**Product**
A welding robot cell for long structural steel, delivered with its guarding and work supports.

**Who needs it, and why**
Small and mid-sized steelwork shops. They tack beams and columns by hand and can't find welders for the long seams.

**The work**
- Members up to 10 m long and 600 mm deep, over a working width of 900 mm.
- Loaded from the front by forklift or overhead crane.
- Tacked parts lie a few millimetres out of place. The wire must still follow the seam within 0.5 mm.
- MIG welding at 400 A; at least 120 kg of wire on board.
- Tool of 6 kg on an ISO 9409-1-40-4-M6 flange.
- Travel along the work at 500 mm/s.

**The site**
- Floor area of 19 × 6 m, operator's place included. Nothing rises above 6 m, where the hall crane passes.
- Existing concrete floor, up to 20 mm out of level.
- 380 V three-phase from a floor duct, 45 kW at peak.
- Indoors, with spatter, grinding dust and arc light.

**Delivery**
- At most 9 t in all.
- No single lift above 2 t, and no piece longer than 7 m.

**Safety and service**
- ISO 10218-2: nobody gets to the moving robot unnoticed. Restart only from outside.
- One controller for all motion. Motors, drives and gears come from the open market, so that users can buy spares locally.

**Business**
- 40 cells a year, at a middle price.
- The maker has a general machine-building shop: cutting, forming, welding, machining, grinding, painting and electrical assembly. It buys castings, forgings, gears, heat treatment, mouldings, printed parts and circuit boards from regular suppliers.

The designer's answer:

Masses of whole assemblies below are estimates, to be weighed on the first unit.

## What the beams ask of the machine

The torch must pass both sides of a member and travel 10 m. It must also work from about 0.7 m above the floor to the top of a 600 mm section. Three load cases govern:
- the saddle at the front end of its travel, with the arm stretched;
- the ram at its lowest, with the arm stretched sideways;
- the carriage stopping from 500 mm/s.

## Carrying the arm over the work

1. **One column, no portal.** A portal needs a second 12 m rail in front of the work, where the forklift loads. A single column behind the work leaves the front open. The price is a tipping moment on one track.

2. **A hanging arm.** An arm standing on a floor track would have to reach over each member to weld its far side. Hung from above, it works both sides.

3. **Fixed boom, moving ram.** A lifting boom would raise about 1,000 kg: boom 550, saddle 240, arm 200. With the boom bolted to the column, Z lifts only ram, arm and tool, about 480 kg. This gives X 10,500, Y 2,400 and Z 1,500 mm, plus six arm joints: nine axes.

## Keeping the track and column still

4. **Bed.** Two 6 m sections of 200 × 200 × 8 tube, dowelled and screwed together. The middle rail on each side bridges the splice. M20 jack screws lift the 24 feet by up to 27 mm before they are anchored and grouted.

5. **Guides 690 mm apart.** Saddle, ram and arm (720 kg) at 1.2 m give 8.5 kN m, and the stretched arm about 1 more. That is 9.5 / 0.69 = 13.8 kN off the back rail, against half the moving weight, 3,570 × 9.81 / 2 = 17.5 kN. The rail stays loaded at rest. Eight size 45 blocks carry the deck.

6. **Column 450 × 500 × 15, boom 300 × 400 × 10.** Under 9.5 kN m the column's head turns by about 0.11 mm per metre. The head flares to 1,000 mm, mostly toward the back, which shortens the boom's free length there.

7. **Ram 200 × 200 × 8, with a 260 × 20 mm guide seat welded along it.** At its lowest, its foot is 1,655 mm below the lower guide blocks. A stretched arm puts about 1 kN m on it, which tilts the foot by about 0.12 mm per metre: 0.24 mm at 2 m reach. With a 150 mm tube it would tilt at least 1.4 times as much.

## Force and torque, axis by axis

8. **Slides: servo, planetary gearhead, module 3 rack.**
   - X: 3.6 t at 1 m/s² plus about 1 kN of friction needs 4.6 kN. The drive gives 35 N m × 16 × 0.75 / 0.045 m = 9.3 kN. A stop from 500 mm/s within 22 mm takes 3,570 × 0.5² / (2 × 0.022) = 20 kN. That is within a tenth of its peak of 22 kN, on an estimated mass, and puts 20 × 45 = 900 N m on a gearhead rated for 540. The gearhead's emergency torque has to be taken from its catalogue; if it is lower, the limit switches must trip earlier.
   - Y: needs about 1 kN; gives 10.5 kN.
   - Z: holds 4.7 kN; gives 15.8 kN. There is no counterweight. The brake holds 20 × 50 / 0.036 = 27.8 kN. It sits in the motor, so the ram would drop when that motor is taken out. The hall crane holds it meanwhile, by two M12 eye bolts from the tool kit in the top of the ram's guide seat. They carry 340 kg each, against 480 kg in all.
   - Y and Z run on size 35 guides, four blocks each.

9. **Our own arm, from bought gears and motors.** A bought robot brings its own controller and spares, which the brief rules out. The links reach 170 + 780 + √(1,040² + 200²) = 2,009 mm to the wrist. Needs at full stretch with 6 kg, against rated torque:
   - J1: no gravity load; 800 N m turns about 130 kg m² at 6 rad/s².
   - J2: about 840 of 1,000 N m.
   - J3: about 250 of 400 N m.
   - J4 and J5: about 20 of 60 and 40 N m.
   - J6: about 6 of 20 N m.

   The reducers' own bearings carry the links: cycloidal gears at J1 to J3, strain wave gears at the wrist.

10. **Iron near the ram, aluminium beyond J2.** Base and turret are grey iron, since their mass doesn't load J2. The upper arm is A356, about 15 kg. In iron of the same walls it would add some 0.09 kN m and use up about half of J2's margin.

## Finding the seam and feeding the arc

11. **Seam camera.** Sag and tack errors add up to more than 0.5 mm. A laser camera looks 60 mm ahead of the wire, and an overview camera finds the member.

12. **Wire and current.** A 150 kg drum and a 500 A welder ride on the column. The wire runs in a roller liner that bends no tighter than 150 mm, with a push feeder at the drum and a second feeder on the elbow.

13. **Cables.** No line in a drag chain is thicker than its bend radius over 7.5. The X chain has only 90 mm, so power and weld return run as single 12 mm cores. The arm's leads pass hollow J1, J4 and J5 gears. Weld current, water and gas hang outside in a loop.

## Keeping people out

14. Fifteen fence bays stand at the back and five at each end. Fence and arc screens rise to 2,150 mm; at 1,550 mm they would end below standing eye height. A light curtain on 2,000 mm posts spans the front. A safety controller keeps arm and torch 500 mm behind it, and slows them to 250 mm/s within 1,200 mm. It counts the cables, which hang more than 1 m behind the ram, as part of the arm, so that they clear the back fence. With the elbow folded back, the J3 motor too would meet that fence: in the last 34 mm of Y's travel with the upper arm leaning back by 35°, and in at least the last 1,200 + 675 − 1,535 = 340 mm with it level. The zones stop Y before. Stop buttons, curtain and zones drop all contactors; reset is on the console, beyond the right end fence.

## Making forty a year

- **Frames:** sawn tube and bar, laser- or plasma-cut S355 and S235 plate, welded. Guide seats and joint faces are milled after stress relief, because welding bends them.
- **Arm castings:** sand-cast. Forty sets don't pay for metal dies.
- **Wrist and J4 housings:** milled from 6061 block.
- **Covers:** flat or bent sheet; PA12 powder printing for the two at the wrist.
- **Pinions:** 16MnCr5, hobbed, hardened and ground.
- **Bought:** guides, racks, motors, gearheads, reducers, chains, controls, welder, torch and cameras.

## Assembly and service

1. Splice, level and anchor the bed; fit rails, racks and stops.
2. Lower the deck onto its blocks; mesh the X pinion.
3. Bolt on the column (sixteen M24), then the boom (twelve M20).
4. Fit the saddle and its Y drive, then the ram with its guides and carrier plate.
5. Fit the Z drive, welder, drum and cabinet.
6. Build the arm, starting with the turret and its base, and hang it with four M16 and two dowels.
7. Level, anchor and grout the trestles. Set up fence and console, then run the cables. Zero each arm joint with a gauge in its reamed seats.

Hand holes open column and boom. A pump greases the slides; J1 to J3 have nipples.

## Check against the brief

- **10 m length:** met. At the worse end the ram stops 459 mm short, within the arm's reach.
- **900 mm width:** the wire reaches all 1,200 mm of the trestles, whose front ends lie 970 mm behind the zone's limit. Front-facing seams need room for the torch there: to be tested.
- **600 mm depth:** in reach; collision-free paths to be tested.
- **Front loading:** met, with the carriage parked at the left end.
- **Seam within 0.5 mm:** to be tested.
- **120 kg of wire:** met, with 150 kg. **400 A:** open for long seams. If source and torch hold their 500 A at the common 60% duty, they carry 500 × √0.6 = 387 A without a break. The order must ask for 400 A at 100%.
- **6 kg on the ISO flange:** met by the torques above.
- **500 mm/s along the work:** not shown yet. The X drive needs 1,700 rpm, above its motor's rated 5,500 / 35 = 157 rad/s, or 1,500 rpm. Either the order names a top speed and the torque there, or the gearhead's ratio must come down to 14. That would lower the drive's peak to 22 × 14 / 16 = 19 kN, under the 20 kN of the stop above, so the limit switches would have to trip earlier. The slow zone ends 1,200 mm behind the curtain, and the trestles begin 1,470 mm behind it. With one fence bay fewer at each end, the curtain would stand 1,120 mm nearer, and its zone would cover the front 850 mm of the trestles. For 900 mm of work at the trestles' back ends, 1,470 + 1,200 − 900 − 1,200 = 570 mm are left for torch and wrist in front of it, to be tested.
- **19 × 6 m:** met, 18.12 × 5.72 m to the console's foot. That leaves 0.88 m for the operator at the right end, and 0.28 m for screens at the front.
- **6 m height:** met, below 5.4 m with the ram up.
- **Floor 20 mm out:** met, 27 mm for bed and trestles. The trestles too stand on M20 jack screws, and are anchored and grouted. Loose, one would tip at a lengthwise push of 220 / 680 = 0.32 of its load, and a member that is pushed along can rub that hard.
- **Spatter and dust:** to be tested; the guides have no bellows.
- **380 V, 45 kW:** motors 17.3, welder 20 and auxiliaries about 1.3 kW make 38.6 kW at rated load, plus losses. The peak is to be tested.
- **9 t:** undecided. The estimate is 8.1 t without the front's arc screens, whose mass has to be added. **2 t lifts:** met by estimate, about 1.3 t for a bed section. **7 m pieces:** met, 6.01 m.
- **Nobody unnoticed:** to be tested. The curtain's housing reaches from 122 to 122 + 1,826 = 1,948 mm above the floor, so nobody can step over it, as they could with 700 mm posts. Its height against a raised arm and the zones' distances must still be worked out by ISO 13855 from the measured stopping time. The 2,150 mm fence must still be checked for reaching over.
- **Restart from outside:** met. The reset button is 1.1 m beyond the right end fence and 1.3 m from the gap beside its front post, and an arm reaches about 0.85 m. In front of the curtain it could be pressed from inside. The operator faces the cell from the end away from the parked carriage. Whether the dark screens or the carriage hide anyone from that place must still be checked. **One controller:** met.
- **Open-market spares:** met for motors and drives, missed for the four pinions, which are made to our own drawing, and for the J6 gear, which needs an 86 mm flange. Hub, bore and length of stock pinions and the flange of a J6 gear have to be taken from suppliers' catalogues, and drives and wrist fitted to them.
- **Middle price:** not costed; bought parts and shop hours have to be priced.

Other weak spots:
- Arc light at the open front: missed. It needs screens that roll aside for loading. How they run, and what keeps them from tipping within 0.28 m of depth, has to be worked out.
- With J6 turned to the inside of the wrist's bend, the torch's cable support can meet the forearm near 94° of J5. The controller therefore stops J5 at 85° while J6 is turned to that side.

To the buyer: the model that follows still lacks the front's arc screens, the stock pinions and the J6 gear from a catalogue. We can't release it before they are in.

design.py (build123d, millimetres) builds the pieces and their assembly, and ends with product, the parts list, where each made piece names the folder of its shop programs. Its other words: bodies: what moves as one, the first standing still; joins: how the copies of a body hold; joints: a tree, each at 0 in the pose drawn; couples: gears, screws, belts and cables; cables: drawn only; order: each copy with the way it comes from, and how far; show: about six seconds of the product at work; stands: false if it is held, hung or bolted down; mounted: what a wall, door or bench holds; yearly: how many are made in a year; spec: the ratings, loads, sizes and flows of such a product; drives: what moves each axis; tools: tool points with their payload. Part 1 of 6:

FILE: design.py
"""Nine-axis cantilever welding station: floor track (X), column and boom, saddle (Y), ram (Z) and an inverted six-axis arm."""

import functools
import math
from bisect import bisect
from collections import namedtuple
from contextlib import contextmanager
from itertools import accumulate

from build123d import *


# ======================================================================== sizes
# ---- fence, light curtain, trestles and console
BAY, BACK_BAYS, END_BAYS = 1120, 15, 5
FENCE_LEFT, FENCE_BACK, FENCE_H = -8170, 1560, 2150
POST, POST_WALL, POST_CAP = 50, 2.5, 2
POST_FOOT, POST_FOOT_T, POST_ANCHORS = 120, 8, 84
LUG_L, LUG_W, LUG_T, LUG_HOLE = 50, 40, 6, 30
MESH_LUGS, SCREEN_LUGS = (225, 630), (975, 1975)
FRAME_TUBE, FRAME_WALL, FRAME_H = 20, 1.5, 705
FRAME_L = BAY - POST - 2 * LUG_HOLE + FRAME_TUBE
MESH_PITCH, MESH_WIRE = 50, 3
SCREEN_L, SCREEN_H, SCREEN_T = BAY - POST - 10, 1350, 4
CURTAIN_POST, CURTAIN_WALL, CURTAIN_H, CURTAIN_IN, CURTAIN_SCREWS = 40, 4, 2000, 190, (110, 1960)
TRESTLE_X, TRESTLE_Y, TRESTLE_PITCH = 225, -1955, 4740
TRESTLE_L, TRESTLE_W, TRESTLE_H, TRESTLE_FLANGE, TRESTLE_WEB = 1200, 400, 680, 20, 12
LEG_W, LEG_D, LEG_H, LEG_WALL, LEG_Y, STIFFENER_Y = 350, 250, 250, 8, 450, 520
TRESTLE_FOOT_L, TRESTLE_FOOT_W, TRESTLE_ANCHORS, TRESTLE_JACKS = 520, 290, [(-220, -80), (220, 80)], [(-220, 80), (220, -80)]
WEB_H = TRESTLE_H - LEG_H - 2 * TRESTLE_FLANGE
CONSOLE_X, CONSOLE_Y = 9710, -3410
CONSOLE_FOOT_L, CONSOLE_FOOT_W, CONSOLE_FOOT_T = 460, 350, POST_FOOT_T
CONSOLE_ANCHORS = [(x, y) for x in (-195, 195) for y in (-140, 140)]
CONSOLE_POST_W, CONSOLE_POST_D, CONSOLE_POST_WALL, CONSOLE_POST_H = 140, 70, 4, 1090
SCREEN_TILT, CONSOLE_TRAY_Z, CONSOLE_TRAY_T, CONSOLE_STOP_Z, VESA_T = 60, 850, 3, 910, 4
VESA = [(x, y) for x in (-100, 100) for y in (-50, 50)]  # VESA 200 x 100

# ---- bought guides and racks
Guide = namedtuple("Guide", "size width height pitch screw sink block_l block_w block_h under across along tap")
SIZE_45 = Guide(45, 45, 38, 105, 12, 17, 140, 120, 60, 9.5, 100, 80, 12)  # ISO 12090 size 45, flanged block
SIZE_35 = Guide(35, 34, 29, 80, 8, 12, 112, 100, 48, 7.5, 82, 62, 10)  # ISO 12090 size 35, flanged block
MODULE, RACK, RACK_PITCH_LINE, RACK_HOLE, RACK_SINK = 3, 29, 26, 9, 9
X_TEETH, YZ_TEETH, BACKLASH, PINION_W = 30, 24, 0.15, 30
X_RAIL_HOLES, Y_RAIL_HOLES, Z_RAIL_HOLES = 38, 37, 26
X_RACK, Y_RACK, Z_RACK = (6 * 212, 6 * 16), (266, 20), (176, 14)  # teeth and screws; the six 2 m lengths of X are drawn as one

# ---- bed
SECTION, FOOT_PITCH, FEET = 6000, 1100, 6
FOOT_L, FOOT_W, FOOT_T, FOOT_Y = 300, 340, 25, 420
FOOT_ANCHORS, FOOT_JACK, JACK_L, FOOT_GUSSETS = [(-118, 125), (118, 125)], (0, 110), 70, (-75, 75)
BEAM, BEAM_WALL, GAUGE = 200, 8, 345
BEAM_Z, BED_SIDE, BED_INSIDE = FOOT_T + BEAM / 2, GAUGE + BEAM / 2, GAUGE - BEAM / 2
TIE_W, TIE_H, TIE_WALL, TIE_Z = 100, 40, 4, 65
X_SEAT_T, FRONT_SEAT_W, BACK_SEAT_W, BACK_SEAT_Y = 27, 100, 140, 325
X_SEAT_Z = FOOT_T + BEAM + X_SEAT_T
X_RACK_LINE = 249
DATUM_PIN, DATUM_PIN_L, DATUM_DEPTH, DATUM_PITCH = 8, 20, 14, 1000  # the back rail and the rack are pushed against these
COVER_L, COVER_T, COVER_Z, COVER_TOP, COVER_LIP, COVER_SCREWS = 2400, 2, 90, 300, 37, (-1100, -400, 400, 1100)
SPLICE_L, SPLICE_Z, SPLICE_TOP, SPLICE_T, SPLICE_SCREWS = 290, 45, 150, 12, (-115, -70, -25, 25, 70, 115)
NUT_BAR_L, NUT_BAR_W, NUT_BAR_T, SPLICE_DOWEL_X, BED_EARTH_X = 140, 40, 15, 92, 170
END_T, STOP_POST, STOP_BAR_H, X_BUFFER_Z = 10, 60, 100, 268
STOP_POST_Z = FOOT_T + STOP_BAR_H
TRAY_T, X_TRAY_L, X_TRAY_W, X_TRAY_H, X_TRAY_XS = 3, 1930, 186, 110, (1095, 3030, 4965)
X_TRAY_Z = TIE_Z + TIE_H / 2
BUFFER_X, BUFFER_S, JOINT_STOP = (60, 60, 10, 15), (40, 40, 8, 12), (40, 40, 16, 24)  # diameter, height, thread and stud length of the buffers
STOP_PIN = (28, 38, 16, 24)  # the same, of the pins that strike the joint stops

# ---- drag chains: width, height, bend radius, link pitch; no line in them is thicker than the radius over 7.5. The stretch that rolls is drawn as its cables
Chain = namedtuple("Chain", "width height radius pitch")
X_CHAIN, Y_CHAIN, Z_CHAIN = Chain(170, 42, 90, 45), Chain(150, 44, 150, 70), Chain(110, 44, 200, 70)
CHAIN_SIDE, CHAIN_END = 14, 60
X_CHAIN_Y, X_CHAIN_BEND, X_CHAIN_FIXED, X_CHAIN_MOVING = -135, -2850, -140, 30
Y_CHAIN_X, Y_CHAIN_BEND, Y_CHAIN_FIXED, Y_CHAIN_MOVING = 440, -435, 1270, 55
Z_CHAIN_Y, Z_CHAIN_X, Z_CHAIN_BEND, Z_CHAIN_RAM, Z_CHAIN_SADDLE, Z_CHAIN_ARCHES = 190, -190, 4540, 3020, 3665, (140, 12)
SUPPLY_BOX, SUPPLY_BOX_AT, SUPPLY_ANCHORS = (170, 200, 150), (0, 130), [(0, -120), (0, 120)]
SADDLE_BOX, SADDLE_BOX_AT, SADDLE_BOX_SCREWS = (110, 80, 60), (120, -170), [(0, -50), (0, 50)]

# ---- carriage
X_TRAVEL, CARRIAGE_X = 10500, 185
DECK_L, DECK_W, DECK_T = 1750, 880, 30
DECK_EDGE = 2.5  # a chamfer that is deeper than the milled seats
BLOCK_SEAT_Y, BLOCK_SEAT_DEPTH, COLUMN_SEAT_W, COLUMN_SEAT_DEPTH, DECK_SINK = 280, 2, 564, 1, 14  # seats that are milled after welding
DECK_Z = X_SEAT_Z + SIZE_45.block_h - BLOCK_SEAT_DEPTH
DECK_TOP = DECK_Z + DECK_T
X_BLOCKS = (-600, -210, 210, 600)
RIB_L, RIB_H, RIB_T, RIB_YS = 1150, 70, 20, (-245, 90)
STRIKER_W, STRIKER_H, STRIKER_Y = 140, 80, 35
X_SENSORS, SENSOR_GAP = (CARRIAGE_X - 685, CARRIAGE_X + 685), 2  # each reaches a stop post 30 mm before the buffer is met, and X stops from full speed in 22
X_DRIVE = (-435, X_RACK_LINE - MODULE * X_TEETH / 2)
DRIVE_PLATE, DRIVE_PLATE_T, DRIVE_PLATE_SCREWS = 240, 25, 180
HOOD_X, HOOD_Y, HOOD_L, HOOD_W, HOOD_H, HOOD_T, HOOD_LIP = -380, 70, 380, 530, 320, 2, 25
HOOD_SCREWS = [(x, y) for x in (-150, 150) for y in (-HOOD_W / 2 - 14, HOOD_W / 2 + 14)]
HOOD_SLOT_Y = 62
CLEANER_AT, CLEANER_SCREWS = (-600, -330), [(x, y) for x in (-60, 60) for y in (-70, 70)]
PUMP_AT, PUMP_SCREWS = (-252, 200), [(0, -75), (0, 75)]
COOLER_AT, COOLER_SCREWS = (760, 300), [(x, y) for x in (-275, 275) for y in (-80, 80)]
DECK_CABLES, DECK_HOSES, DECK_DRIVE_CABLES, CABLE_HOLE = (700, -135), (330, -100), (-260, 0), 80
DECK_EARTH, SMALL_CABLE_HOLE, X_DRIVE_HOLE = (600, -30), 32, 140

# ---- column
COLUMN_X, COLUMN_W, COLUMN_D, COLUMN_T = 195, 450, 500, 15
COLUMN_LEFT, COLUMN_RIGHT, COLUMN_IN = COLUMN_X - COLUMN_W / 2, COLUMN_X + COLUMN_W / 2, COLUMN_W - 2 * COLUMN_T
COLUMN_FOOT_X, COLUMN_FOOT_L, COLUMN_FOOT_W, COLUMN_FOOT_T = 170, 560, 760, 29
COLUMN_Z, CREASE_Z, BOOM_Z, HEAD_T = DECK_TOP - COLUMN_SEAT_DEPTH + COLUMN_FOOT_T, 2620, 3050, 24
HEAD_Z = BOOM_Z - 2 * HEAD_T
COLUMN_H, FLARE_H, FLARE_FRONT, FLARE_BACK = CREASE_Z - COLUMN_Z, HEAD_Z - CREASE_Z, 100, 400
HEAD_Y, HEAD_L = 170, 1100
COLUMN_BOLTS = [(x, y) for x in range(-240, 241, 96) for y in (-340, 340)] + [(-240, y) for y in (-200, -70, 70, 200)]
COLUMN_DOWELS = [(-48, 295), (48, -295)]
GUSSET_XS, GUSSET_YS, GUSSET_T = (-96, 0, 96, 192), (-135, 0, 135), 12
DIAPHRAGM_ZS, DIAPHRAGM_T, DIAPHRAGM_WINDOW_X, HARNESS_TIES = (760, 1130, 1500, 1950, 2270, 2580), 10, 55, [(-65, y) for y in (-35, 0, 35, 70)]
COLUMN_CABLES, WELDER_CABLES_Z = (66, 535), 2060
HATCH_ZS, HATCH_W, HATCH_H, HATCH_X = (1760, 2450), 180, 130, 10
HATCH_SCREWS = [(x, y) for x in (-77, 77) for y in (-52, 52)]
BACK_HATCH_Z, HAND_HOLE, HAND_HOLE_YS, HAND_HOLE_Z = 950, 90, (-790, 145, 1380), 3150  # behind the drum, and in the boom's far side
WIRE_X, WIRE_Y, WIRE_HOLE, WIRE_RADIUS = 110, 290, 50, 150  # where the wire rises into the boom, and its least bend
PUSHER, PUSHER_Z, PUSHER_SCREWS = (120, 200, 80), 2330, [(x, y) for x in (-40, 40) for y in (-112, 112)]
BOOM_BOLTS = [(x, y) for x in (-190, 190) for y in range(-450, 451, 180)]
SHELF_T, WELDER_SHELF_Z, WELDER_SHELF_L, WELDER_SHELF_W = 8, 1540, 380, 600
WELDER_X, WELDER_SCREWS = 625, [(x, y) for x in (-90, 90) for y in (-250, 250)]
DRUM_Y, DRUM_D, DRUM_H, DRUM_SHELF_Z, DRUM_SHELF_L = 480, 400, 700, 690, 470

# ---- boom
BOOM_L, BOOM_W, BOOM_H, BOOM_WALL = 3020, 300, 400, 10
BOOM_TOP, BOOM_FACE, BOOM_BACK = BOOM_Z + BOOM_H, COLUMN_X - BOOM_W / 2, COLUMN_X + BOOM_W / 2
SEAT_T, Y_SEAT_W, Y_SIDE_RAIL_Z, Y_TOP_RAIL_X = 20, 70, 3250, 280
Y_DRIVE_X, Y_RACK_Y, RACK_SEAT_W, RACK_SEAT_L = 155, 130, 40, 2540
Y_RACK_LINE = Y_DRIVE_X - MODULE * YZ_TEETH / 2
Y_STOP_L, Y_STOP_W, Y_STOP_H, Y_STOP_Z = 210, 60, 120, 3135
BOOM_END_T, CAP_L, CAP_T, CAP_RISE, CAP_SKIRT, CAP_SCREWS, CAP_SCREW_Z = 6, 220, 2, 57, 122, (40, 180), 3405
CAP_ROOF = 60  # what is left of the cap's top at its closed end; blocks and pinion stay clear of it until a buffer is crushed flat
Y_TRAY_L, Y_TRAY_W, Y_TRAY_YS, Y_TRAY_Z, Y_TRAY_SCREWS, Y_TRAY_SCREW_Z = 1418, 245, (-800, 620), 3247, (-600, -200, 200, 600), 3335
BOOM_CABLES_Y, BOOM_CABLES_Z = 1420, 3280
OVERVIEW_AT, OVERVIEW_CABLE_Y, OVERVIEW_SCREWS = (260, -1000), -790, [(0, -145), (0, 145)]

# ---- saddle and ram
Y_TRAVEL, SADDLE_Y, SADDLE_W, SADDLE_T, SADDLE_Z, SADDLE_RIB, SADDLE_RIB_W = 2400, -415, 460, 24, 3075, 60, 30
Y_BLOCKS, Y_DRIVE_Y, Y_LUG_L, Y_SENSORS = (-140, 140), 130, 100, (-95, 95)
RISER_L, RISER_T, RISER_BORE, RISER_SCREWS = 200, 17, 90, [(x, y) for x in (-45, 45) for y in (-86, 86)]
SADDLE_X = BOOM_FACE - SEAT_T - SIZE_35.block_h
SHELF_Z = BOOM_TOP + SEAT_T + SIZE_35.block_h
SHELF_TOP, SHELF_LEFT, SHELF_RIGHT = SHELF_Z + SADDLE_T, -95, 340
SADDLE_RIB_Y = (SADDLE_W - SADDLE_RIB_W) / 2
SADDLE_RIB_X = SADDLE_X - SADDLE_T - SADDLE_RIB / 2
SHELF_SCREWS = [(SADDLE_X - SADDLE_T / 2, y) for y in (-150, -50, 50, 150)] + [(SADDLE_RIB_X, y) for y in (-SADDLE_RIB_Y, SADDLE_RIB_Y)]
CHAIN_ARM_T, CHAIN_ARM_SCREWS, Z_BRACKET_SCREWS = 8, [(255, 210), (315, 210)], [(63, 155), (63, 210)]
Z_PLATE_X, Z_PLATE_Z, Z_PLATE_TOP, Z_PLATE_SCREWS = SADDLE_X - SADDLE_T - SADDLE_RIB, 3115, 3770, (3140, 3250, 3360, 3470)
Z_BLOCKS, Z_GAUGE, Z_DRIVE_Y, Z_DRIVE_Z = (3185, 3530), 110, -45, 3660  # blocks and pinion stay on their rails and rack until a buffer is crushed flat
Z_RACK_LINE = Z_DRIVE_Y + MODULE * YZ_TEETH / 2
Z_STOP_Y, Z_STOP_Z, Z_STOP_T, Z_STOP_L, Z_STRIKER_T = -175, 3345, 40, 95, 40
Z_SENSORS = [(-142, Z_STOP_Z + dz) for dz in (-65, 65)]
Z_DOWN, Z_UP, OVERRUN = 900, 600, 10
RAM, RAM_WALL, RAM_FLANGE, RAM_FLANGE_T, BASE_Z, RAM_TOP, RAM_CAP_T = 200, 8, 340, 24, 2430, 4310, 10
RAM_Z = BASE_Z + RAM_FLANGE_T
RAM_SEAT_X, RAM_SEAT_W, RAM_SEAT_L, Z_RAIL_Z, Z_RACK_Z = Z_PLATE_X - SADDLE_T - SIZE_35.block_h, 260, 2190, 3515, 3810
RAM_X = RAM_SEAT_X - SEAT_T - RAM / 2
RAM_HOOD_H, RAM_HOOD_R, RAM_CHEEK_T = 290, 150, 6
RAM_GUSSETS, RAM_GUSSET_T, CHAIN_GUIDE_ZS, CHAIN_GUIDE_H = (-50, 50), 8, (3440, 4230), 40
RAM_BORE, J1_LOOP, J1_LOOP_W = 170, 300, 62  # the arm's leads loop up into the ram, so that J1 twists them over half a metre
DUCT_Z, DUCT_H, DUCT_W, DUCT_D, DUCT_T, JIB_Y, JIB_Z, JIB_L, JIB_D, JIB_TURN = 2600, 500, 110, 165, 6, 210, 2625, 540, 20, 32
DUCT_SLOT_AT, DUCT_SLOT_L, DUCT_SLOT_W = (108, 115), 110, 36  # the wire's way out to the jib

# ---- cabinet
CABINET_X, CABINET_Y, CABINET_W, CABINET_D, CABINET_H, CABINET_T, CABINET_LIP = 755, -75, 600, 450, 1060, 2.5, 35
CABINET_FLOOR_T, ROOF_LIP = 5, 10
CABINET_SCREWS = [(x, y) for x in (-240, 240) for y in (-160, 60)]
DOOR_SCREWS = [(284, z) for z in (90, 530, 970)]
DOOR_PANEL_AT, DOOR_PANEL_W, DOOR_PANEL_H, DOOR_PANEL_T = (25, 580), 450, 880, 2
DOOR_GAP, GASKET_W, GASKET_T = 2, 12, 3
HINGE_ZS, HINGE_H, HINGE_T, HINGE_SCREWS, HINGE_DOOR_X, HINGE_WALL_Y = (300, 850), 60, 4, (-18, 18), -250, -198
BREAKER, BREAKER_AT, BREAKER_SCREWS, BREAKER_SHAFT, HANDLE_T = (80, 130, 90), (-150, 520), [(x, y) for x in (-24, 24) for y in (-24, 24)], 8, 4
GRIP_X, GRIP_Z, GRIP_W, GRIP_H, GRIP_SCREWS = 150, 620, 100, 780, (-350, 0, 350)
PANEL_W, PANEL_H, PANEL_Z, PANEL_D, PANEL_T = 540, 940, 550, 35, 5
FANS, FAN_SCREWS, CABINET_STOP_AT, DOOR_EARTH = [(-100, 880), (40, 880)], 105, (-120, 700), (-200, 90)
FILTER_AT, FILTER_W, FILTER_H, FILTER_T, FILTER_SCREWS = (-20, 220), 240, 300, 12, [(x, y) for x in (-110, 110) for y in (-140, 140)]
STOP_HOLE, STOP_SCREWS, CONSOLE_STOP_X, CONSOLE_RESET_X = 22.5, [(-22, 0), (22, 0)], 15, -36
BOARD_L, BOARD_W, BOARD_T, BOARD_AT, BOARD_GAP = 180, 100, 1.6, (165, -150), 10
BOARD_SCREWS = [(x, y) for x in (-85, 0, 85) for y in (-45, 45)]
BOARD_PLUGS = (-65, 34), (15, 34), (0, -34)  # supply, control and brakes
# name: (what is bought, width, height, depth, grams, places on the mounting panel)
CONTROLS = {
    "Large servo drive": ("servo drive 380 V, up to 5.5 kW, 17 A, with DC link terminals, 24 V logic input, safe torque off and safe position", 100, 250, 200, 4200, [(-200, 310), (-85, 310), (30, 310)]),
    "Middle servo drive": ("servo drive 380 V, up to 2 kW, 8.5 A, with built-in braking resistor, 24 V logic input, safe torque off and safe position", 80, 170, 180, 1900, [(-218, 50), (-130, 50), (-42, 50)]),
    "Small servo drive": ("servo drive 380 V, up to 750 W, 3.5 A, with built-in braking resistor, 24 V logic input, safe torque off and safe position", 50, 170, 170, 900, [(31, 50), (89, 50), (147, 50)]),
    "Braking resistor": ("braking resistor 40 ohm 1 kW in an aluminium case", 70, 250, 60, 1800, [(225, 310)]),
    "Branch breakers": ("three three-pole breakers in one case: 40 A, 40 A and 6 A", 80, 170, 75, 1200, [(130, 310)]),
    "Drive breakers": ("three three-pole breakers in one case: 32 A, 16 A and 10 A", 80, 170, 75, 1200, [(220, 50)]),
    "Motion controller": ("nine-axis EtherCAT robot controller 24 V 40 W, with a fieldbus port for the welder", 130, 130, 110, 1500, [(-193, -160)]),
    "Zone monitor": ("two-channel safety controller 24 V that keeps nine axes and the tool within set zones and speeds, PL d", 45, 100, 115, 300, [(-98, -160)]),
    "Safety relay": ("two-channel safety relay 24 V with monitored manual reset and contactor feedback", 45, 100, 115, 300, [(-46, -160)]),
    "Control supply": ("power supply 380 V to 24 V, 40 A", 90, 135, 165, 1700, [(26, -160)]),
    "Terminal strip": ("terminal strip with keyed plugs for motors, brakes, encoders and sensors", 90, 140, 100, 900, [(-210, -360)]),
    "Earth bar": ("earth terminal bar, bonded to the panel by its screws", 30, 140, 40, 250, [(-143, -360)]),
    "Mains filter": ("three-phase mains filter 50 A", 90, 140, 90, 1800, [(-76, -360)]),
    "Contactor": ("four-pole contactor 40 A with 24 V coil and mirror contact", 55, 120, 130, 900, [(4, -360), (64, -360), (124, -360), (184, -360)]),
    "Fuse block": ("electronic fuse block 24 V, eight outputs of 1 to 10 A", 40, 120, 110, 250, [(238, -360)]),
}

Motor = namedtuple("Motor", "frame length flange circle screw pilot pilot_l shaft shaft_l key")
MOTOR_5K5 = Motor(180, 240, 18, 200, 12, 114.3, 3, 35, 79, 10)
MOTOR_3K = Motor(130, 215, 12, 145, 8, 110, 5, 22, 55, 6)
MOTOR_2K, MOTOR_1K = MOTOR_3K._replace(length=185), MOTOR_3K._replace(length=155)
MOTOR_400 = Motor(60, 120, 7, 70, 5, 50, 3, 14, 30, 5)
MOTOR_200 = MOTOR_400._replace(length=100)
Gearhead = namedtuple("Gearhead", "frame length offset flange circle screw pilot shoulder reach shaft key motor")  # offset: from the output's axis to the motor, at a right angle
GEARHEAD_142 = Gearhead(142, 160, 150, 15, 165, 10, 130, 53, 112, 40, 12, MOTOR_5K5)  # 540 N m rated
SLIDE_GEARHEAD = Gearhead(142, 135, 0, 15, 165, 10, 130, 28, 87, 40, 12, MOTOR_3K)  # 650 N m rated
GEARHEAD_PILOT_L = 15
Reducer = namedtuple("Reducer", "outside flange circle count screw spigot spigot_l output height out_circle out_count out_screw boss bore")
CYCLO_1 = Reducer(250, 25, 226, 12, 10, 200, 20, 176, 50, 140, 12, 12, 0, 70)
CYCLO_2 = Reducer(244, 25, 218, 12, 12, 190, 20, 160, 50, 124, 12, 12, 0, 40)
CYCLO_3 = Reducer(190, 24, 172, 16, 8, 150, 16, 124, 46, 90, 8, 12, 0, 40)
WAVE_4 = Reducer(142, 16, 130, 12, 5, 90, 4, 116, 60, 100, 12, 6, 72, 45)  # the seat of its boss lets the J4 pulley pass
WAVE_5 = Reducer(90, 12, 80, 8, 4, 54, 3, 70, 42, 60, 8, 4, 51, 30)  # the seat of its boss lets the J5 pulley pass
WAVE_6 = Reducer(86, 10, 77, 6, 4, 50, 4, 67, 34, 59, 8, 3, 30, 26)
J1_MODULE, J1_PINION, J1_WHEEL, J1_GEAR_Z, J1_GEAR_W = 2, 30, 90, 31, 20
BELT_PITCH, BELT_W, MOTOR_PULLEY, J4_PULLEY, J5_PULLEY, PULLEY_W = 5, 10, 24, 40, 28, 14
J4_BELT, J5_BELT, BELT_TAKE_UP = 63.7, 195, 2  # centre distances of the 290 and 520 mm belts, and how far each motor slides either way
X_RATIO, YZ_RATIO, J1_RATIO, J2_RATIO, J3_RATIO, J4_RATIO, J5_RATIO, J6_RATIO = 16, 50, 36.75, 111, 105, 50, 80, 50

# ---- arm, in its own upright frame: x forward, z away from the base
SHOULDER_X, SHOULDER_Z, UPPER_ARM, ELBOW_RISE, FOREARM, WRIST = 170, 400, 780, 200, 1040, 100
POSE = dict(J1=5, J2=-35, J3=-50, J4=0, J5=15, J6=0)
LIMITS = dict(J1=(-165, 165), J2=(-90, 150), J3=(-85, 150), J4=(-170, 170), J5=(-130, 130), J6=(-220, 220))
DRAFT, RECESS = 2, 4
BASE_FOOT, BASE_FOOT_T, BASE_H, BASE_FLOOR, BASE_R, BASE_WALL = 340, 22, 120, 92, 140, 13
BASE_BOLTS, BASE_DOWELS = [(x, y) for x in (-140, 140) for y in (-140, 140)], [(150, -85), (150, 85)]
SPOT_FACE, SPOT_FACE_Z, BASE_DOWEL_DEPTH = 30, 20, 15
SOCKET_X, SOCKET_Z, SOCKET_SCREWS = -172, 64, [(y, z) for y in (-44, 44) for z in (-24, 24)]
J1_BUFFER_R, J1_PIN_R, J2_STOP_R, J3_STOP_R, J2_STOP_PAST, J3_STOP_PAST = 148, 140, 150, 120, 15, 18
TURRET_Z = BASE_H - RECESS + CYCLO_1.height
TURRET_R, J1_MOTOR_Z, J1_MOTOR_X = 158, 250, -J1_MODULE * (J1_PINION + J1_WHEEL) / 2
CABLE_TUBE, CABLE_TUBE_WALL, CABLE_TUBE_Z, CABLE_TUBE_L, J1_SEAL_Z, J1_SEAL_T = 55, 3, 100, 145, 106, 8
GREASE_PORTS, GREASE_PORT_Z = [(-25, -82), (-25, 82)], TURRET_Z + 73  # inlet and outlet of J1
J2_OUTLET_R, J3_OUTLET_R, GREASE_GAP = 78, 70, 4  # the outlets beside the motors, and the room under the reducers that leads to them
CONNECTOR_BOX, CONNECTOR_PLUGS, CONNECTOR_PLUG_L = (120, 100, 70), (-28, 28), 20
CHEEK_R, CHEEK_Y, MOTOR_PAD_Y = 130, -45, 6
ARM_Y = CHEEK_Y - CYCLO_2.height + RECESS
ARM_T, ARM_FLOOR, ARM_MID, ARM_SLOTS, ARM_SLOT_L, ARM_SLOT_W = 96, 28, 50, (270, 540), 130, 62
ARM_ROWS = [(-112, -112, 112, 8, 92, 4, ARM_MID), (40, -110, 110, 8, 92, 4, ARM_MID), (190, -88, 88, 9, 91, 4, ARM_MID), (420, -68, 68, 13, 87, 4, ARM_MID),
            (620, -76, 76, 11, 89, 4, ARM_MID), (745, -92, 92, 8, 92, 4, ARM_MID), (873, -93, 93, 8, 92, 4, ARM_MID)]
ARM_WALLS = (15, 15, 13, 12, 13, 15, 15)  # one for each row: the wall grows toward the hubs, from which the casting is fed
ARM_ENDS = dict(start=(112, "z"), end=(93, "z"))
Hub = namedtuple("Hub", "x reducer radius opening pin")
HUBS = Hub(0, CYCLO_2, 94, 150, J2_STOP_R), Hub(UPPER_ARM, CYCLO_3, 76, 116, -J3_STOP_R)
HUB_COVER_T, HUB_COVER_SCREWS, HUB_BORE, HUB_DISC_T = 3, 4, 50, 8
ELBOW_Y, ELBOW_R, ELBOW_WEB = ARM_Y - RECESS + CYCLO_3.height, 100, 42
J3_PAD_R, J3_THREAD = 96, 20  # the pad under the J3 reducer's flange, and the depth of its threads
BARREL_BACK, BARREL_FLOOR, BARREL_FRONT, BARREL_R, BARREL_LOBE, BARREL_WALL, J4_PLATE_T = 255, 312, 330, 73, 46, 14, 8
J4_PLATE_SCREWS = [(0, -66), (-57, -33), (57, -33), (-47, 55), (47, 55)]
TONGUE_T, KNEE_SCREWS, KNEE_DOWELS = 24, [(x, z) for x in (271, 314) for z in (42, 86)], [(271, 64), (314, 64)]
TIE_HOLES = [(172, 30), (222, 50)]  # for cable ties
FEEDER_PLATE_T, FEEDER_FEET, FEEDER_AT, FEEDER_SCREWS = 8, [(10, 108), (55, 108)], (10, 195), [(x, z) for x in (-70, 70) for z in (-40, 40)]
FOREARM_X = BARREL_FRONT + WAVE_4.height
WRIST_X = FOREARM - FOREARM_X
FOREARM_BORE, FOREARM_SIDE = 74, 84
FOREARM_ROWS = [(-4, -74, 74, -74, 74, 2, 0), (22, -73, 73, -73, 73, 2, 0), (100, -54, 54, -54, 54, 2, 0), (250, -46, 48, -46, 46, 2.2, 0),
                (330, -45, 72, -50, 50, 3, 0), (395, -44, 100, -55, 55, 4, 0), (500, -44, 102, -55, 55, 4, 0), (560, -40, 102, -54, 54, 4, 0)]
FOREARM_ROOM = [(30, -37, 37, -37, 37, 2, 0), (100, -45, 45, -45, 45, 2, 0), (250, -38, 40, -38, 38, 2.2, 0), (330, -37, 60, -42, 42, 3, 0),
                (395, -36, 66, -46, 46, 4, 0), (470, -36, 66, -46, 46, 4, 0), (540, -34, 66, -45, 45, 4, 0)]
J5_MOTOR_X = WRIST_X - J5_BELT
CHEEK_BACK, CHEEK_HALF = 425, 50
WINDOW_X, WINDOW_L, WINDOW_W, CHEEK_CABLE_X, WRIST_CHEEK_T = 465, 96, 68, 501, 12
J5_PLATE_L, J5_PLATE_W, J5_PLATE_T, J5_PLATE_POCKET, J5_OPENING, J5_PLATE_SCREWS = 60, 86, 6, 6.5, 46, [(x, z) for x in (-20, 20) for z in (-37, 37)]
CHEEK_SCREWS, CHEEK_DOWELS = [(x, z) for x in (400, 526) for z in (-24, 24)], [(400, 0), (526, 0)]
BELT_COVER_H, COVER_WALL, BELT_COVER_SCREWS = 40, 3, [(391, 0), (580, -34), (580, 34)]
CHEEK_RIM_INSET, CHEEK_RIM, CHEEK_RIM_H = 3.5, 4, 28  # a stiffening wall under the belt cover
Guard = namedtuple("Guard", "outside bore length flange flange_t seat")  # seat: how far behind the reducer's mounting face its flange stops
J4_GUARD, J5_GUARD, J5_CABLE_WAY = Guard(32, 25, 142, 76, 6, 11), Guard(19, 16, 80, WAVE_5.spigot, 2.5, 6), 46
WRIST_SIDE, WRIST_FRONT, WRIST_BACK, WRIST_HALF, WRIST_FLOOR, WRIST_POCKET, WRIST_CAP_H = FOREARM_SIDE - WAVE_5.height, 52, -48, 47, 40, 64, 26
WRIST_CAP_SCREWS = [(0, -40), (0, 40)]
FLANGE_CIRCLE, FLANGE_D, FLANGE_BORE, FLANGE_BOSS = 40, 50, 25, 6  # ISO 9409-1-40-4-M6
FLANGE_T = WRIST - WRIST_FRONT - WAVE_6.height
MOUNT_D, MOUNT_L, MOUNT_CIRCLE, HOLDER_T, TORCH_Z, TORCH_REACH, TORCH_RISE = 80, 70, 64, 12, -100, 420, -190
TORCH_SCREWS, HOLDER_DOWELS, TORCH_TIP = [(-24, TORCH_Z), (24, TORCH_Z)], [(-30, 0), (30, 0)], (0, TORCH_RISE, TORCH_REACH - MOUNT_L - HOLDER_T)
TORCH_D, TORCH_BEND, TORCH_TAIL, SUPPORT_R, SUPPORT_TURN = 32, 45, 24, 120, 50  # the support turns the torch's cable out past the belt cover
CAMERA_W, CAMERA_H, CAMERA_L, CAMERA_SCREWS, STAND_OFF, LOOK_AHEAD = 64, 44, 95, (25, 65), 150, 60  # the camera looks along the nozzle, ahead of the wire
CAMERA_FEET, CAMERA_BRACKET_T, CAMERA_LEG, CAMERA_ARM = [(0, 54), (0, 74)], 12, 40, 20
SENSOR_L, ANCHOR_OVER = 70, 8
ZERO_PIN, ZERO_DEPTH = 4, 7

CLEAR = {3: 3.4, 4: 4.5, 5: 5.5, 6: 6.6, 8: 9, 10: 11, 12: 13.5, 16: 17.5, 20: 22, 24: 26}  # ISO 273, medium
SINK, WASHER = {8: 14, 12: 20}, {4: (4.3, 9, 0.8), 5: (5.3, 10, 1), 8: (8.4, 16, 1.6), 12: (13, 24, 2.5), 16: (17, 30, 3)}  # ISO 7089
CLINCH = {4: (5.4, 7.9), 5: (6.4, 8.7)}  # shank and body of self-clinching nuts
PITCH = {3: 0.5, 4: 0.7, 5: 0.8, 6: 1, 8: 1.25, 10: 1.5, 12: 1.75, 16: 2, 20: 2.5, 24: 3}
EDGE_BREAK = 0.4  # cut edges that a hand meets are broken by so much, which isn't drawn
RUN, TIGHT, SHRINK = 0.05, 0.02, 0.04  # running clearance a side; interference of a pressed pin, and of a hub that is shrunk on


# ======================================================================== features and patterns
CUT = Mode.SUBTRACT
STANDING, HANGING = (Align.CENTER, Align.CENTER, Align.MIN), (Align.CENTER, Align.CENTER, Align.MAX)
UP, DOWN, LEFT, RIGHT, FRONT, BACK = (0, 0, 1), (0, 0, -1), (-1, 0, 0), (1, 0, 0), (0, -1, 0), (0, 1, 0)


def at(x=0, y=0, z=0, up=UP, along=None):
    """A place whose z axis points up and whose x axis points along."""
    return Location(Plane((x, y, z), x_dir=along or (BACK if up[0] else RIGHT), z_dir=up))


def polar(radius, angle):
    return radius * math.cos(math.radians(angle)), radius * math.sin(math.radians(angle))


def ring(circle, count, start=None):
    """Points on a bolt circle, half a step off the x axis unless start is given."""
    return [polar(circle / 2, (180 / count if start is None else start) + 360 * k / count) for k in range(count)]


def row(pitch, count, middle=0):
    return [middle + pitch * (k - (count - 1) / 2) for k in range(count)]


def grid(dx, dy, middle=(0, 0)):
    return [(middle[0] + x, middle[1] + y) for x in (-dx / 2, dx / 2) for y in (-dy / 2, dy / 2)]


def shifted(spots, dx, dy):
    return [(x + dx, y + dy) for x, y in spots]


def holes(spots, d, depth, face=Location()):
    """Holes that go from a face into the part that is being built."""
    with Locations(*[face * Pos(*spot) for spot in spots]):
        Cylinder(d / 2, depth, align=HANGING, mode=CUT)


def zero_seats(name):
    for face in ZERO_SEATS[name]:
        holes([(0, 0)], ZERO_PIN, ZERO_DEPTH, face)


def rod(d, start, end, face=Location(), mode=Mode.ADD):
    with Locations(face * Pos(0, 0, (start + end) / 2)):
        Cylinder(d / 2, abs(end - start), mode=mode)


def block(xs, ys, zs, mode=Mode.ADD):
    with Locations(tuple(sum(span) / 2 for span in (xs, ys, zs))):
        Box(*(abs(b - a) for a, b in (xs, ys, zs)), mode=mode)


def both(size):
    return -size / 2, size / 2


def turned(*profile, face=Location(), mode=Mode.ADD):
    """A profile of (diameter, height) revolved about the z axis."""
    with BuildSketch(Plane(face * Plane.XZ.location)) as half:
        Polygon(*[(d / 2, z) for d, z in profile], align=None)
    revolve(half.sketch, Axis(face), mode=mode)


def lead_in_bore(d, depth, face):
    """A seat with a lead-in chamfer."""
    turned((0, 0), (d + 2, 0), (d, -1), (d, -depth), (0, -depth), face=face, mode=CUT)


def keyed_bore(d, key, start, end, face=Location()):
    """A bore with a DIN 6885 keyway toward +x."""
    rod(d, start, end, face, CUT)
    with Locations(face * Pos((d / 2 + keyway_depth(key)) / 2, 0, (start + end) / 2)):
        Box(d / 2 + keyway_depth(key), key, abs(end - start), mode=CUT)


def keyway_depth(key):
    return {5: 2.3, 6: 2.8, 10: 3.3, 12: 3.3}[key]


def key_top(d, key):
    return d / 2 + keyway_depth(key) - 0.3


def take_up_slots(spots, screw, turn=0):
    """Slots in which a motor's plate slides to tension its belt."""
    with BuildSketch() as slots:
        with Locations(*spots):
            SlotCenterToCenter(2 * BELT_TAKE_UP, CLEAR[screw], rotation=turn)
    return slots.sketch


def outline(*corners, radius=0):
    with BuildSketch() as sketch:
        Polygon(*corners, align=None)
        if radius:
            fillet(sketch.vertices(), radius)
    return sketch.sketch


def box_section(w, h, wall):
    """EN 10219 hollow section: the outside corners have twice the wall as their radius."""
    with BuildSketch() as sketch:
        RectangleRounded(w, h, 2 * wall)
        RectangleRounded(w - 2 * wall, h - 2 * wall, wall, mode=CUT)
    return sketch.sketch


def bent(line, t, radius=None):
    """The section of a sheet that lies to the left of a line through its sharp corners."""
    radius, points = radius or 1.5 * t, [Vector(*p) for p in line]
    ways = [(b - a).normalized() for a, b in zip(points, points[1:])]
    sides = [Vector(-way.Y, way.X) for way in ways]
    others = [p + (a + b) * (t / (1 + a.dot(b))) for p, a, b in zip(points, [sides[0], *sides], [*sides, sides[-1]])]
    with BuildSketch() as sketch:
        Polygon(*[(p.X, p.Y) for p in points + others[::-1]], align=None)
        for k in range(1, len(points) - 1):
            outer, inner = (points[k], others[k]) if ways[k - 1].cross(ways[k]).Z > 0 else (others[k], points[k])
            fillet(sketch.vertices().sort_by_distance(inner)[0], radius)
            fillet(sketch.vertices().sort_by_distance(outer)[0], radius + t)
    return sketch.sketch


def hull(*circles):
    """The outline of a string drawn round circles (x, y, radius), given anticlockwise."""
    turns = [math.degrees(math.atan2(b[1] - a[1], b[0] - a[0]) - math.acos((a[2] - b[2]) / math.dist(a[:2], b[:2]))) for a, b in zip(circles, circles[1:] + circles[:1])]
    on = lambda c, angle: Vector(*c[:2]) + Vector(*polar(c[2], angle))
    with BuildSketch() as sketch:
        with BuildLine():
            for k, c in enumerate(circles):
                sweep = (turns[k] - turns[k - 1]) % 360
                ThreePointArc(on(c, turns[k - 1]), on(c, turns[k - 1] + sweep / 2), on(c, turns[k]))
                Line(on(c, turns[k]), on(circles[(k + 1) % len(circles)], turns[k]))
        make_face()
    return sketch.sketch


def involute(module, teeth, backlash=BACKLASH):
    """A 20 degree spur gear with a tooth on +x."""
    pitch_r, alpha = module * teeth / 2, math.radians(20)
    base_r, tip_r, root_r = pitch_r * math.cos(alpha), pitch_r + module, pitch_r - 1.25 * module
    roll = lambda r: math.sqrt((r / base_r) ** 2 - 1) - math.acos(base_r / r)
    half = lambda r: math.degrees((math.pi * module / 2 - backlash) / (2 * pitch_r) + roll(pitch_r) - roll(max(r, base_r)))
    low = max(base_r, root_r)
    radii = [root_r] * (low > root_r) + [low + (tip_r - low) * k / 4 for k in range(5)]
    tooth = [(r, -half(r)) for r in radii] + [(r, half(r)) for r in radii[::-1]]
    return outline(*[polar(r, a + 360 * k / teeth) for k in range(teeth) for r, a in tooth])


def section(x, y0, y1, z0, z1, n, mid, slope):
    """The outline of a cast link across x: n is 2 for an ellipse and 4 for a full section. Both halves lean in from the parting by slope."""
    y, half, edges = (y0 + y1) / 2, (y1 - y0) / 2, []
    for high in (z1 - mid, z0 - mid):
        lean = min(slope * abs(high), 0.6 * half)
        turns = [k * math.pi / 400 for k in range(401)]
        rise = [abs(math.sin(t)) ** (2 / n) if 0 < k < 400 else 0 for k, t in enumerate(turns)]
        fine = [Vector(x, y + (half - lean * r) * math.copysign(abs(math.cos(t)) ** (2 / n), math.cos(t)), mid + high * r) for t, r in zip(turns, rise)]
        run = [0, *accumulate((b - a).length for a, b in zip(fine, fine[1:]))]
        spots = [(bisect(run, s := run[-1] * k / 12) - 1, s) for k in range(1, 12)]
        points = [fine[0], *(fine[i] + (fine[i + 1] - fine[i]) * ((s - run[i]) / (run[i + 1] - run[i])) for i, s in spots), fine[-1]]
        ways = [Vector(0, -lean, way * high).normalized() * (run[-1] / 12) for way in (1, -1)]
        edges.append(Edge.make_spline(points, ways, parameters=list(range(13)), scale=False))
    return Wire(edges)


def rounded(s, depth, how):
    """Rows that close the end s over depth, as a barrel about y or z."""
    x, y0, y1, z0, z1, n, mid = s
    y, out = (y0 + y1) / 2, []
    for f in (0.12, 0.2, 0.3, 0.4, 0.5, 0.6, 0.7, 0.8, 0.87, 0.93, 0.97, 0.99, 1):
        fy, fz = {"y": (1, f), "z": (f, 1 - (1 - f) ** 4 * 1.3)}[how]
        out.append((x + depth * (1 - math.sqrt(1 - f * f)), y + (y0 - y) * fy, y + (y1 - y) * fy, mid + (z0 - mid) * fz, mid + (z1 - mid) * fz, n, mid))
    return out


def even(rows):
    """Rows at even steps, on curves that pass through the given ones without overshooting them."""
    steps = [math.hypot(b[0] - a[0], max(abs(v - u) for u, v in zip(a[1:5], b[1:5]))) for a, b in zip(rows, rows[1:])]
    rates = [[(v - u) / h for u, v in zip(a, b)] for a, b, h in zip(rows, rows[1:], steps)]
    slopes = [rates[0], *([2 * p * q / (p + q) if p * q > 0 else 0 for p, q in zip(a, b)] for a, b in zip(rates, rates[1:])), rates[-1]]
    out, count = [], min(max(round(sum(steps) / 15), 20), 40)
    for i in range(count):
        s, k = i * sum(steps) / (count - 1), 0
        while k < len(steps) - 1 and s > steps[k]:
            s, k = s - steps[k], k + 1
        t, h = s / steps[k], steps[k]
        out.append([(1 + 2 * t) * (1 - t) ** 2 * a + t * (1 - t) ** 2 * h * p + t * t * (3 - 2 * t) * b + t * t * (t - 1) * h * q for a, b, p, q in zip(rows[k], rows[k + 1], slopes[k], slopes[k + 1])])
    return out


def body(rows, walls=None, start=None, end=None):
    """A smooth solid along x through rows (x, y0, y1, z0, z1, n, mid), or with a wall for each row the room inside it. start and end close it: (depth, axis of the barrel)."""
    walls = walls or [0] * len(rows)
    rows = [(r[0], r[1] + wall, r[2] - wall, r[3] + wall, r[4] - wall, *r[5:]) for r, wall in zip(rows, walls)]
    if start:
        rows = rounded((rows[0][0] + walls[0], *rows[0][1:]), start[0] - walls[0], start[1]) + rows[1:]
    if end:
        rows = rows[:-1] + rounded((rows[-1][0] - walls[-1], *rows[-1][1:]), walls[-1] - end[0], end[1])[::-1]
    rows = even(rows)
    near = [(rows[max(k - 1, 0)], rows[min(k + 1, len(rows) - 1)]) for k in range(len(rows))]
    steep = [min(math.hypot(1, max(abs(b[1] - a[1]), abs(b[2] - a[2])) / (b[0] - a[0])), 4) for a, b in near]
    return Solid.make_loft([section(*r, math.tan(math.radians(DRAFT)) * s) for r, s in zip(rows, steep)])


def rack_length(rack):
    return rack[0] * math.pi * MODULE


def rack_screws(rack, middle=0):
    return row(rack_length(rack) / rack[1], rack[1], middle)


def block_screws(guide, x, y, turn=False):
    """The four screws of a guide block that runs along x, or along y if turned."""
    return grid(guide.across, guide.along, (x, y)) if turn else grid(guide.along, guide.across, (x, y))


def chain_screws(chain):
    """The screws of a chain's end link, from its tip: (along, across)."""
    return [(-along, side * (chain.width - CHAIN_SIDE) / 2) for along in (15, CHAIN_END - 15) for side in (-1, 1)]


def control_screws(height, x=0, y=0):
    return [(x, y - height / 2 - 9), (x, y + height / 2 + 9)]


def stop_spots(radius, joint, past, turn):
    """Where a joint's two buffers stand, a little past both ends of its range."""
    return [polar(radius, turn - angle) for angle in (LIMITS[joint][0] - past, LIMITS[joint][1] + past)]


X_RAIL_SCREWS = row(SIZE_45.pitch, 3 * X_RAIL_HOLES)
COVER_XS = row(COVER_L, 2 * SECTION // COVER_L)
J2_BUFFERS = shifted(stop_spots(J2_STOP_R, "J2", J2_STOP_PAST, 90), SHOULDER_X, SHOULDER_Z)
J3_BUFFERS = stop_spots(J3_STOP_R, "J3", J3_STOP_PAST, -90)
DATUM_PINS = [(x, y) for x in row(DATUM_PITCH, 2 * SECTION // DATUM_PITCH) for y in (X_RACK_LINE + RACK_PITCH_LINE + DATUM_PIN / 2, GAUGE - (SIZE_45.width + DATUM_PIN) / 2)]
# Reamed seats, one on each side of every arm joint: at the joint's zero both take the pins of a setting gauge
ZERO_SEATS = {
    "Arm base": [at(0, BASE_R - 3, BASE_H - 14, BACK)],
    "Turret": [at(0, TURRET_R, TURRET_Z + 8, BACK), at(SHOULDER_X + CHEEK_R + 4, -20, SHOULDER_Z, RIGHT)],
    "Upper arm": [at(0, ARM_ROWS[0][1], ARM_MID, FRONT), at(UPPER_ARM, ARM_ROWS[-1][2], ARM_MID, BACK)],
    "Elbow": [at(-ELBOW_R, -20, 0, LEFT)],
    "J4 housing": [at(BARREL_R, 0, BARREL_BACK - BARREL_FRONT + 9, RIGHT)],
    "Forearm": [at(12, FOREARM_ROWS[0][1], 0, FRONT)],
    "Wrist cheek": [at(WRIST_X, CHEEK_HALF, -WRIST_CHEEK_T / 2, BACK)],
    "Wrist housing": [at(WRIST_SIDE - 18, WRIST_HALF, 0, BACK), at(0, WRIST_HALF, WRIST_FRONT - 20, BACK)],
    "Tool flange": [at(0, WAVE_6.output / 2, (FLANGE_T - FLANGE_BOSS) / 2, BACK)],
}


# ======================================================================== fence, trestles and console
def make_fence_foot():
    with BuildPart() as foot:
        with BuildSketch():
            RectangleRounded(POST_FOOT, POST_FOOT, 8)
            with Locations((0, 0), *grid(POST_ANCHORS, POST_ANCHORS)):
                Circle(CLEAR[12] / 2, mode=CUT)  # four anchors; the middle hole drains the post
        extrude(amount=POST_FOOT_T)
    return foot.part


def make_fence_post():
    with BuildPart() as post:
        extrude(box_section(POST, POST, POST_WALL), FENCE_H - POST_FOOT_T - POST_CAP)
    return post.part


def make_fence_lug():
    with BuildPart() as lug:
        block((0, LUG_L), both(LUG_W), (0, LUG_T))
        holes([(LUG_HOLE, 0)], 6, LUG_T, at(z=LUG_T))
    return lug.part


def frame_tube(length):
    """A side of a mesh frame, mitred at both ends; its long face looks toward -y."""
    with BuildPart() as tube:
        extrude(Plane.YZ * box_section(FRAME_TUBE, FRAME_TUBE, FRAME_WALL), length / 2, both=True)
        for side in (-1, 1):
            split(bisect_by=Plane((side * (length - FRAME_TUBE) / 2, 0, 0), z_dir=(side, 1, 0)), keep=Keep.BOTTOM)
    return tube.part


def make_frame_rail():
    return frame_tube(FRAME_L)


def make_frame_stile():
    with BuildPart() as stile:
        add(frame_tube(FRAME_H))
        spots = [(side * (MESH_LUGS[1] - MESH_LUGS[0]) / 2, 0) for side in (-1, 1)]
        holes(spots, CLEAR[6], FRAME_TUBE, at(z=FRAME_TUBE / 2))
        holes(spots, 11, FRAME_TUBE / 2, at(z=-FRAME_TUBE / 2, up=DOWN))  # the screw's head passes, and bears on the far wall
    return stile.part


def make_arc_screen():
    with BuildPart() as screen:
        with BuildSketch():
            RectangleRounded(SCREEN_L, SCREEN_H, 4)
            with Locations(*grid(BAY - POST - 2 * LUG_HOLE, SCREEN_LUGS[1] - SCREEN_LUGS[0])):
                Circle(8.5 / 2, mode=CUT)  # room for the plastic to grow
        extrude(amount=SCREEN_T)
    return screen.part


def make_curtain_post():
    with BuildPart() as post:
        extrude(box_section(CURTAIN_POST, CURTAIN_POST, CURTAIN_WALL), CURTAIN_H - POST_FOOT_T - POST_CAP)
        holes([(0, z - POST_FOOT_T) for z in CURTAIN_SCREWS], 4, CURTAIN_WALL, at(x=CURTAIN_POST / 2, up=RIGHT))
    return post.part


def make_trestle_foot():
    with BuildPart() as foot:
        with BuildSketch():
            RectangleRounded(TRESTLE_FOOT_L, TRESTLE_FOOT_W, 8)
        extrude(amount=FOOT_T)
        holes(TRESTLE_ANCHORS, CLEAR[20], FOOT_T, at(z=FOOT_T))
        holes(TRESTLE_JACKS, 20, FOOT_T, at(z=FOOT_T))
    return foot.part


def make_trestle_leg():
    with BuildPart() as leg:
        extrude(box_section(LEG_W, LEG_D, LEG_WALL), LEG_H - FOOT_T)
    return leg.part


def make_trestle_flange():
    with BuildPart() as flange:
        with BuildSketch():
            RectangleRounded(TRESTLE_L, TRESTLE_W, 5)
        extrude(amount=TRESTLE_FLANGE)
    return flange.part


def make_trestle_web():
    with BuildPart() as web:
        block(both(TRESTLE_L - 10), (0, WEB_H), (0, TRESTLE_WEB))
    return web.part


def make_trestle_stiffener():
    width, snipe = (TRESTLE_W - TRESTLE_WEB) / 2 - 5, 20
    with BuildPart() as stiffener:
        extrude(outline((snipe, 0), (width, 0), (width, WEB_H), (snipe, WEB_H), (0, WEB_H - snipe), (0, snipe)), TRESTLE_WEB)
    return stiffener.part


def make_console_foot():
    x, y, toe = CONSOLE_FOOT_L / 2, CONSOLE_FOOT_W / 2, 70
    with BuildPart() as foot:
        with BuildSketch() as star:
            with BuildLine():
                for s in (-1, 1):
                    Polyline((s * x, -y + toe), (s * x, -y), (s * (x - toe), -y))
                    Polyline((s * x, y - toe), (s * x, y), (s * (x - toe), y))
                    ThreePointArc((s * x, -y + toe), (s * (x - 75), 0), (s * x, y - toe))
                    ThreePointArc((-x + toe, s * y), (0, s * (y - 75)), (x - toe, s * y))
            make_face()
            fillet(star.vertices(), 12)
            with Locations((0, 0), *CONSOLE_ANCHORS):
                Circle(CLEAR[12] / 2, mode=CUT)  # four anchors; the middle hole drains the post
        extrude(amount=CONSOLE_FOOT_T)
    return foot.part

def make_console_post():
    with BuildPart() as post:
        extrude(box_section(CONSOLE_POST_W, CONSOLE_POST_D, CONSOLE_POST_WALL), CONSOLE_POST_H + CONSOLE_POST_D)
        split(bisect_by=Plane(Pos(0, 0, CONSOLE_POST_H) * Rot(SCREEN_TILT, 0, 0)), keep=Keep.BOTTOM)
        for x, along in ((CONSOLE_STOP_X, RIGHT), (CONSOLE_RESET_X, UP)):
            button = at(x, -CONSOLE_POST_D / 2, CONSOLE_STOP_Z - CONSOLE_FOOT_T, FRONT, along)
            holes([(0, 0)], STOP_HOLE, CONSOLE_POST_WALL, button)
            holes(STOP_SCREWS, 4, CONSOLE_POST_WALL, button)
        holes([(0, 40)], SMALL_CABLE_HOLE, CONSOLE_POST_WALL, at(y=CONSOLE_POST_D / 2, up=BACK, along=LEFT))  # cable way
    return post.part


def make_console_tray():
    with BuildPart() as tray:
        extrude(Plane.YZ * bent([(0, -40), (0, 0), (-135, 0), (-135, -18)], CONSOLE_TRAY_T), 200, both=True)
    return tray.part


def make_screen_plate():
    with BuildPart() as plate:
        with BuildSketch():
            RectangleRounded(240, 160, 10)
            Circle(20, mode=CUT)
            with Locations(*VESA):
                Circle(CLEAR[5] / 2, mode=CUT)
        extrude(amount=VESA_T)
    return plate.part


# ======================================================================== bed
def make_bed_foot():
    with BuildPart() as foot:
        with BuildSketch():
            RectangleRounded(FOOT_L, FOOT_W, 8)
        extrude(amount=FOOT_T)
        holes(FOOT_ANCHORS, CLEAR[20], FOOT_T, at(z=FOOT_T))
        holes([FOOT_JACK], 20, FOOT_T, at(z=FOOT_T))
    return foot.part


def make_foot_gusset():
    with BuildPart() as gusset:
        extrude(outline((0, 0), (125, 0), (125, 15), (25, 60), (0, 60)), GUSSET_T)
    return gusset.part


def make_bed_beam():
    """x runs from the splice to the end of the bed; the outer face looks toward -y."""
    with BuildPart() as beam:
        extrude(Plane.YZ * box_section(BEAM, BEAM, BEAM_WALL), SECTION)
        outer = at(y=-BEAM / 2, up=FRONT)
        holes([(x + dx, 0) for x in COVER_XS for dx in COVER_SCREWS if x + dx > 0], 6, BEAM_WALL, outer)
        holes([(x, 0) for x in SPLICE_SCREWS if x > 0], CLEAR[12], BEAM_WALL, outer)
        holes([(SPLICE_DOWEL_X, 0)], 10, BEAM_WALL, outer)
        holes([(BED_EARTH_X, 0)], 8, BEAM_WALL, at(y=BEAM / 2, up=BACK))
    return beam.part


def make_nut_bar():
    """Gives the splice's screws their thread behind the beam's wall."""
    with BuildPart() as bar:
        block((0, NUT_BAR_L), both(NUT_BAR_W), (-NUT_BAR_T, 0))
        holes([(x, 0) for x in SPLICE_SCREWS if x > 0], 12, NUT_BAR_T)
        holes([(SPLICE_DOWEL_X, 0)], 10, NUT_BAR_T)
    return bar.part


def make_bed_tie():
    with BuildPart() as tie:
        extrude(Plane.YZ * box_section(TIE_W, TIE_H, TIE_WALL), BED_INSIDE, both=True)
        holes([(0, 0)], 6.6, TIE_WALL, at(z=-TIE_H / 2, up=DOWN))  # vent
    return tie.part


def make_front_seat():
    with BuildPart() as seat:
        Box(SECTION, FRONT_SEAT_W, X_SEAT_T, align=STANDING)
        holes([(x - SECTION / 2, 0) for x in X_RAIL_SCREWS if x > 0], SIZE_45.screw, X_SEAT_T, at(z=X_SEAT_T))
    return seat.part


def make_back_seat():
    with BuildPart() as seat:
        Box(SECTION, BACK_SEAT_W, X_SEAT_T, align=STANDING)
        top = at(-SECTION / 2, -BACK_SEAT_Y, X_SEAT_T)
        holes([(x, GAUGE) for x in X_RAIL_SCREWS if x > 0], SIZE_45.screw, X_SEAT_T, top)
        holes([(x, X_RACK_LINE + RACK_PITCH_LINE - RACK_HOLE) for x in rack_screws(X_RACK) if x > 0], 8, X_SEAT_T, top)
        holes([spot for spot in DATUM_PINS if spot[0] > 0], DATUM_PIN, DATUM_DEPTH, top)
    return seat.part


def make_left_back_seat():
    with BuildPart() as seat:
        add(mirror(make_back_seat(), Plane.YZ, mode=Mode.PRIVATE))
    return seat.part


def make_bed_end():
    horn, top = BED_SIDE - COVER_LIP + 4, FOOT_T + BEAM
    half = [(BED_SIDE, FOOT_T), (BED_SIDE, COVER_TOP - 4), (horn, COVER_TOP - 4), (horn, top), (BED_INSIDE, top), (BED_INSIDE - 50, STOP_POST_Z)]
    with BuildPart() as end:
        extrude(outline(*half, *[(-y, z) for y, z in half[::-1]], radius=5), END_T)
    return end.part


def make_stop_bar():
    """Carries the stop post's load into both beams."""
    with BuildPart() as bar:
        Box(STOP_POST, 2 * BED_INSIDE, STOP_BAR_H, align=STANDING)
    return bar.part


def make_stop_post():
    with BuildPart() as post:
        Box(STOP_POST, STOP_POST, COVER_TOP - STOP_POST_Z, align=STANDING)
        holes([(0, X_BUFFER_Z - STOP_POST_Z)], BUFFER_X[2], 22, at(x=STOP_POST / 2, up=RIGHT))
    return post.part


def make_splice_plate():
    with BuildPart() as plate:
        block(both(SPLICE_L), (SPLICE_Z, SPLICE_TOP), (0, SPLICE_T))
        holes([(x, BEAM_Z) for x in SPLICE_SCREWS], CLEAR[12], SPLICE_T, at(z=SPLICE_T))
        holes([(x, BEAM_Z) for x in (-SPLICE_DOWEL_X, SPLICE_DOWEL_X)], 10, SPLICE_T, at(z=SPLICE_T))
    return plate.part


def make_side_cover():
    with BuildPart() as cover:
        extrude(Plane.YZ * bent([(COVER_LIP - COVER_T, COVER_TOP), (-COVER_T, COVER_TOP), (-COVER_T, COVER_Z)], COVER_T), COVER_L / 2 - 1, both=True)
        holes([(x, BEAM_Z) for x in COVER_SCREWS], 7.5, COVER_T, at(y=-COVER_T, up=FRONT))
    return cover.part


def make_middle_cover():
    with BuildPart() as cover:
        add(make_side_cover())
        block(both(SPLICE_L + 10), (-COVER_T, 0), (COVER_Z, SPLICE_TOP + 5), CUT)
    return cover.part


def make_x_tray():
    w = X_TRAY_W / 2
    with BuildPart() as tray:
        extrude(Plane.YZ * bent([(-w, X_TRAY_H), (-w, 0), (w, 0), (w, X_TRAY_H)], TRAY_T), X_TRAY_L / 2, both=True)
        holes(shifted(chain_screws(X_CHAIN), X_CHAIN_FIXED + X_TRAY_XS[0], 0), CLEAR[6], TRAY_T, at(z=TRAY_T))
    return tray.part
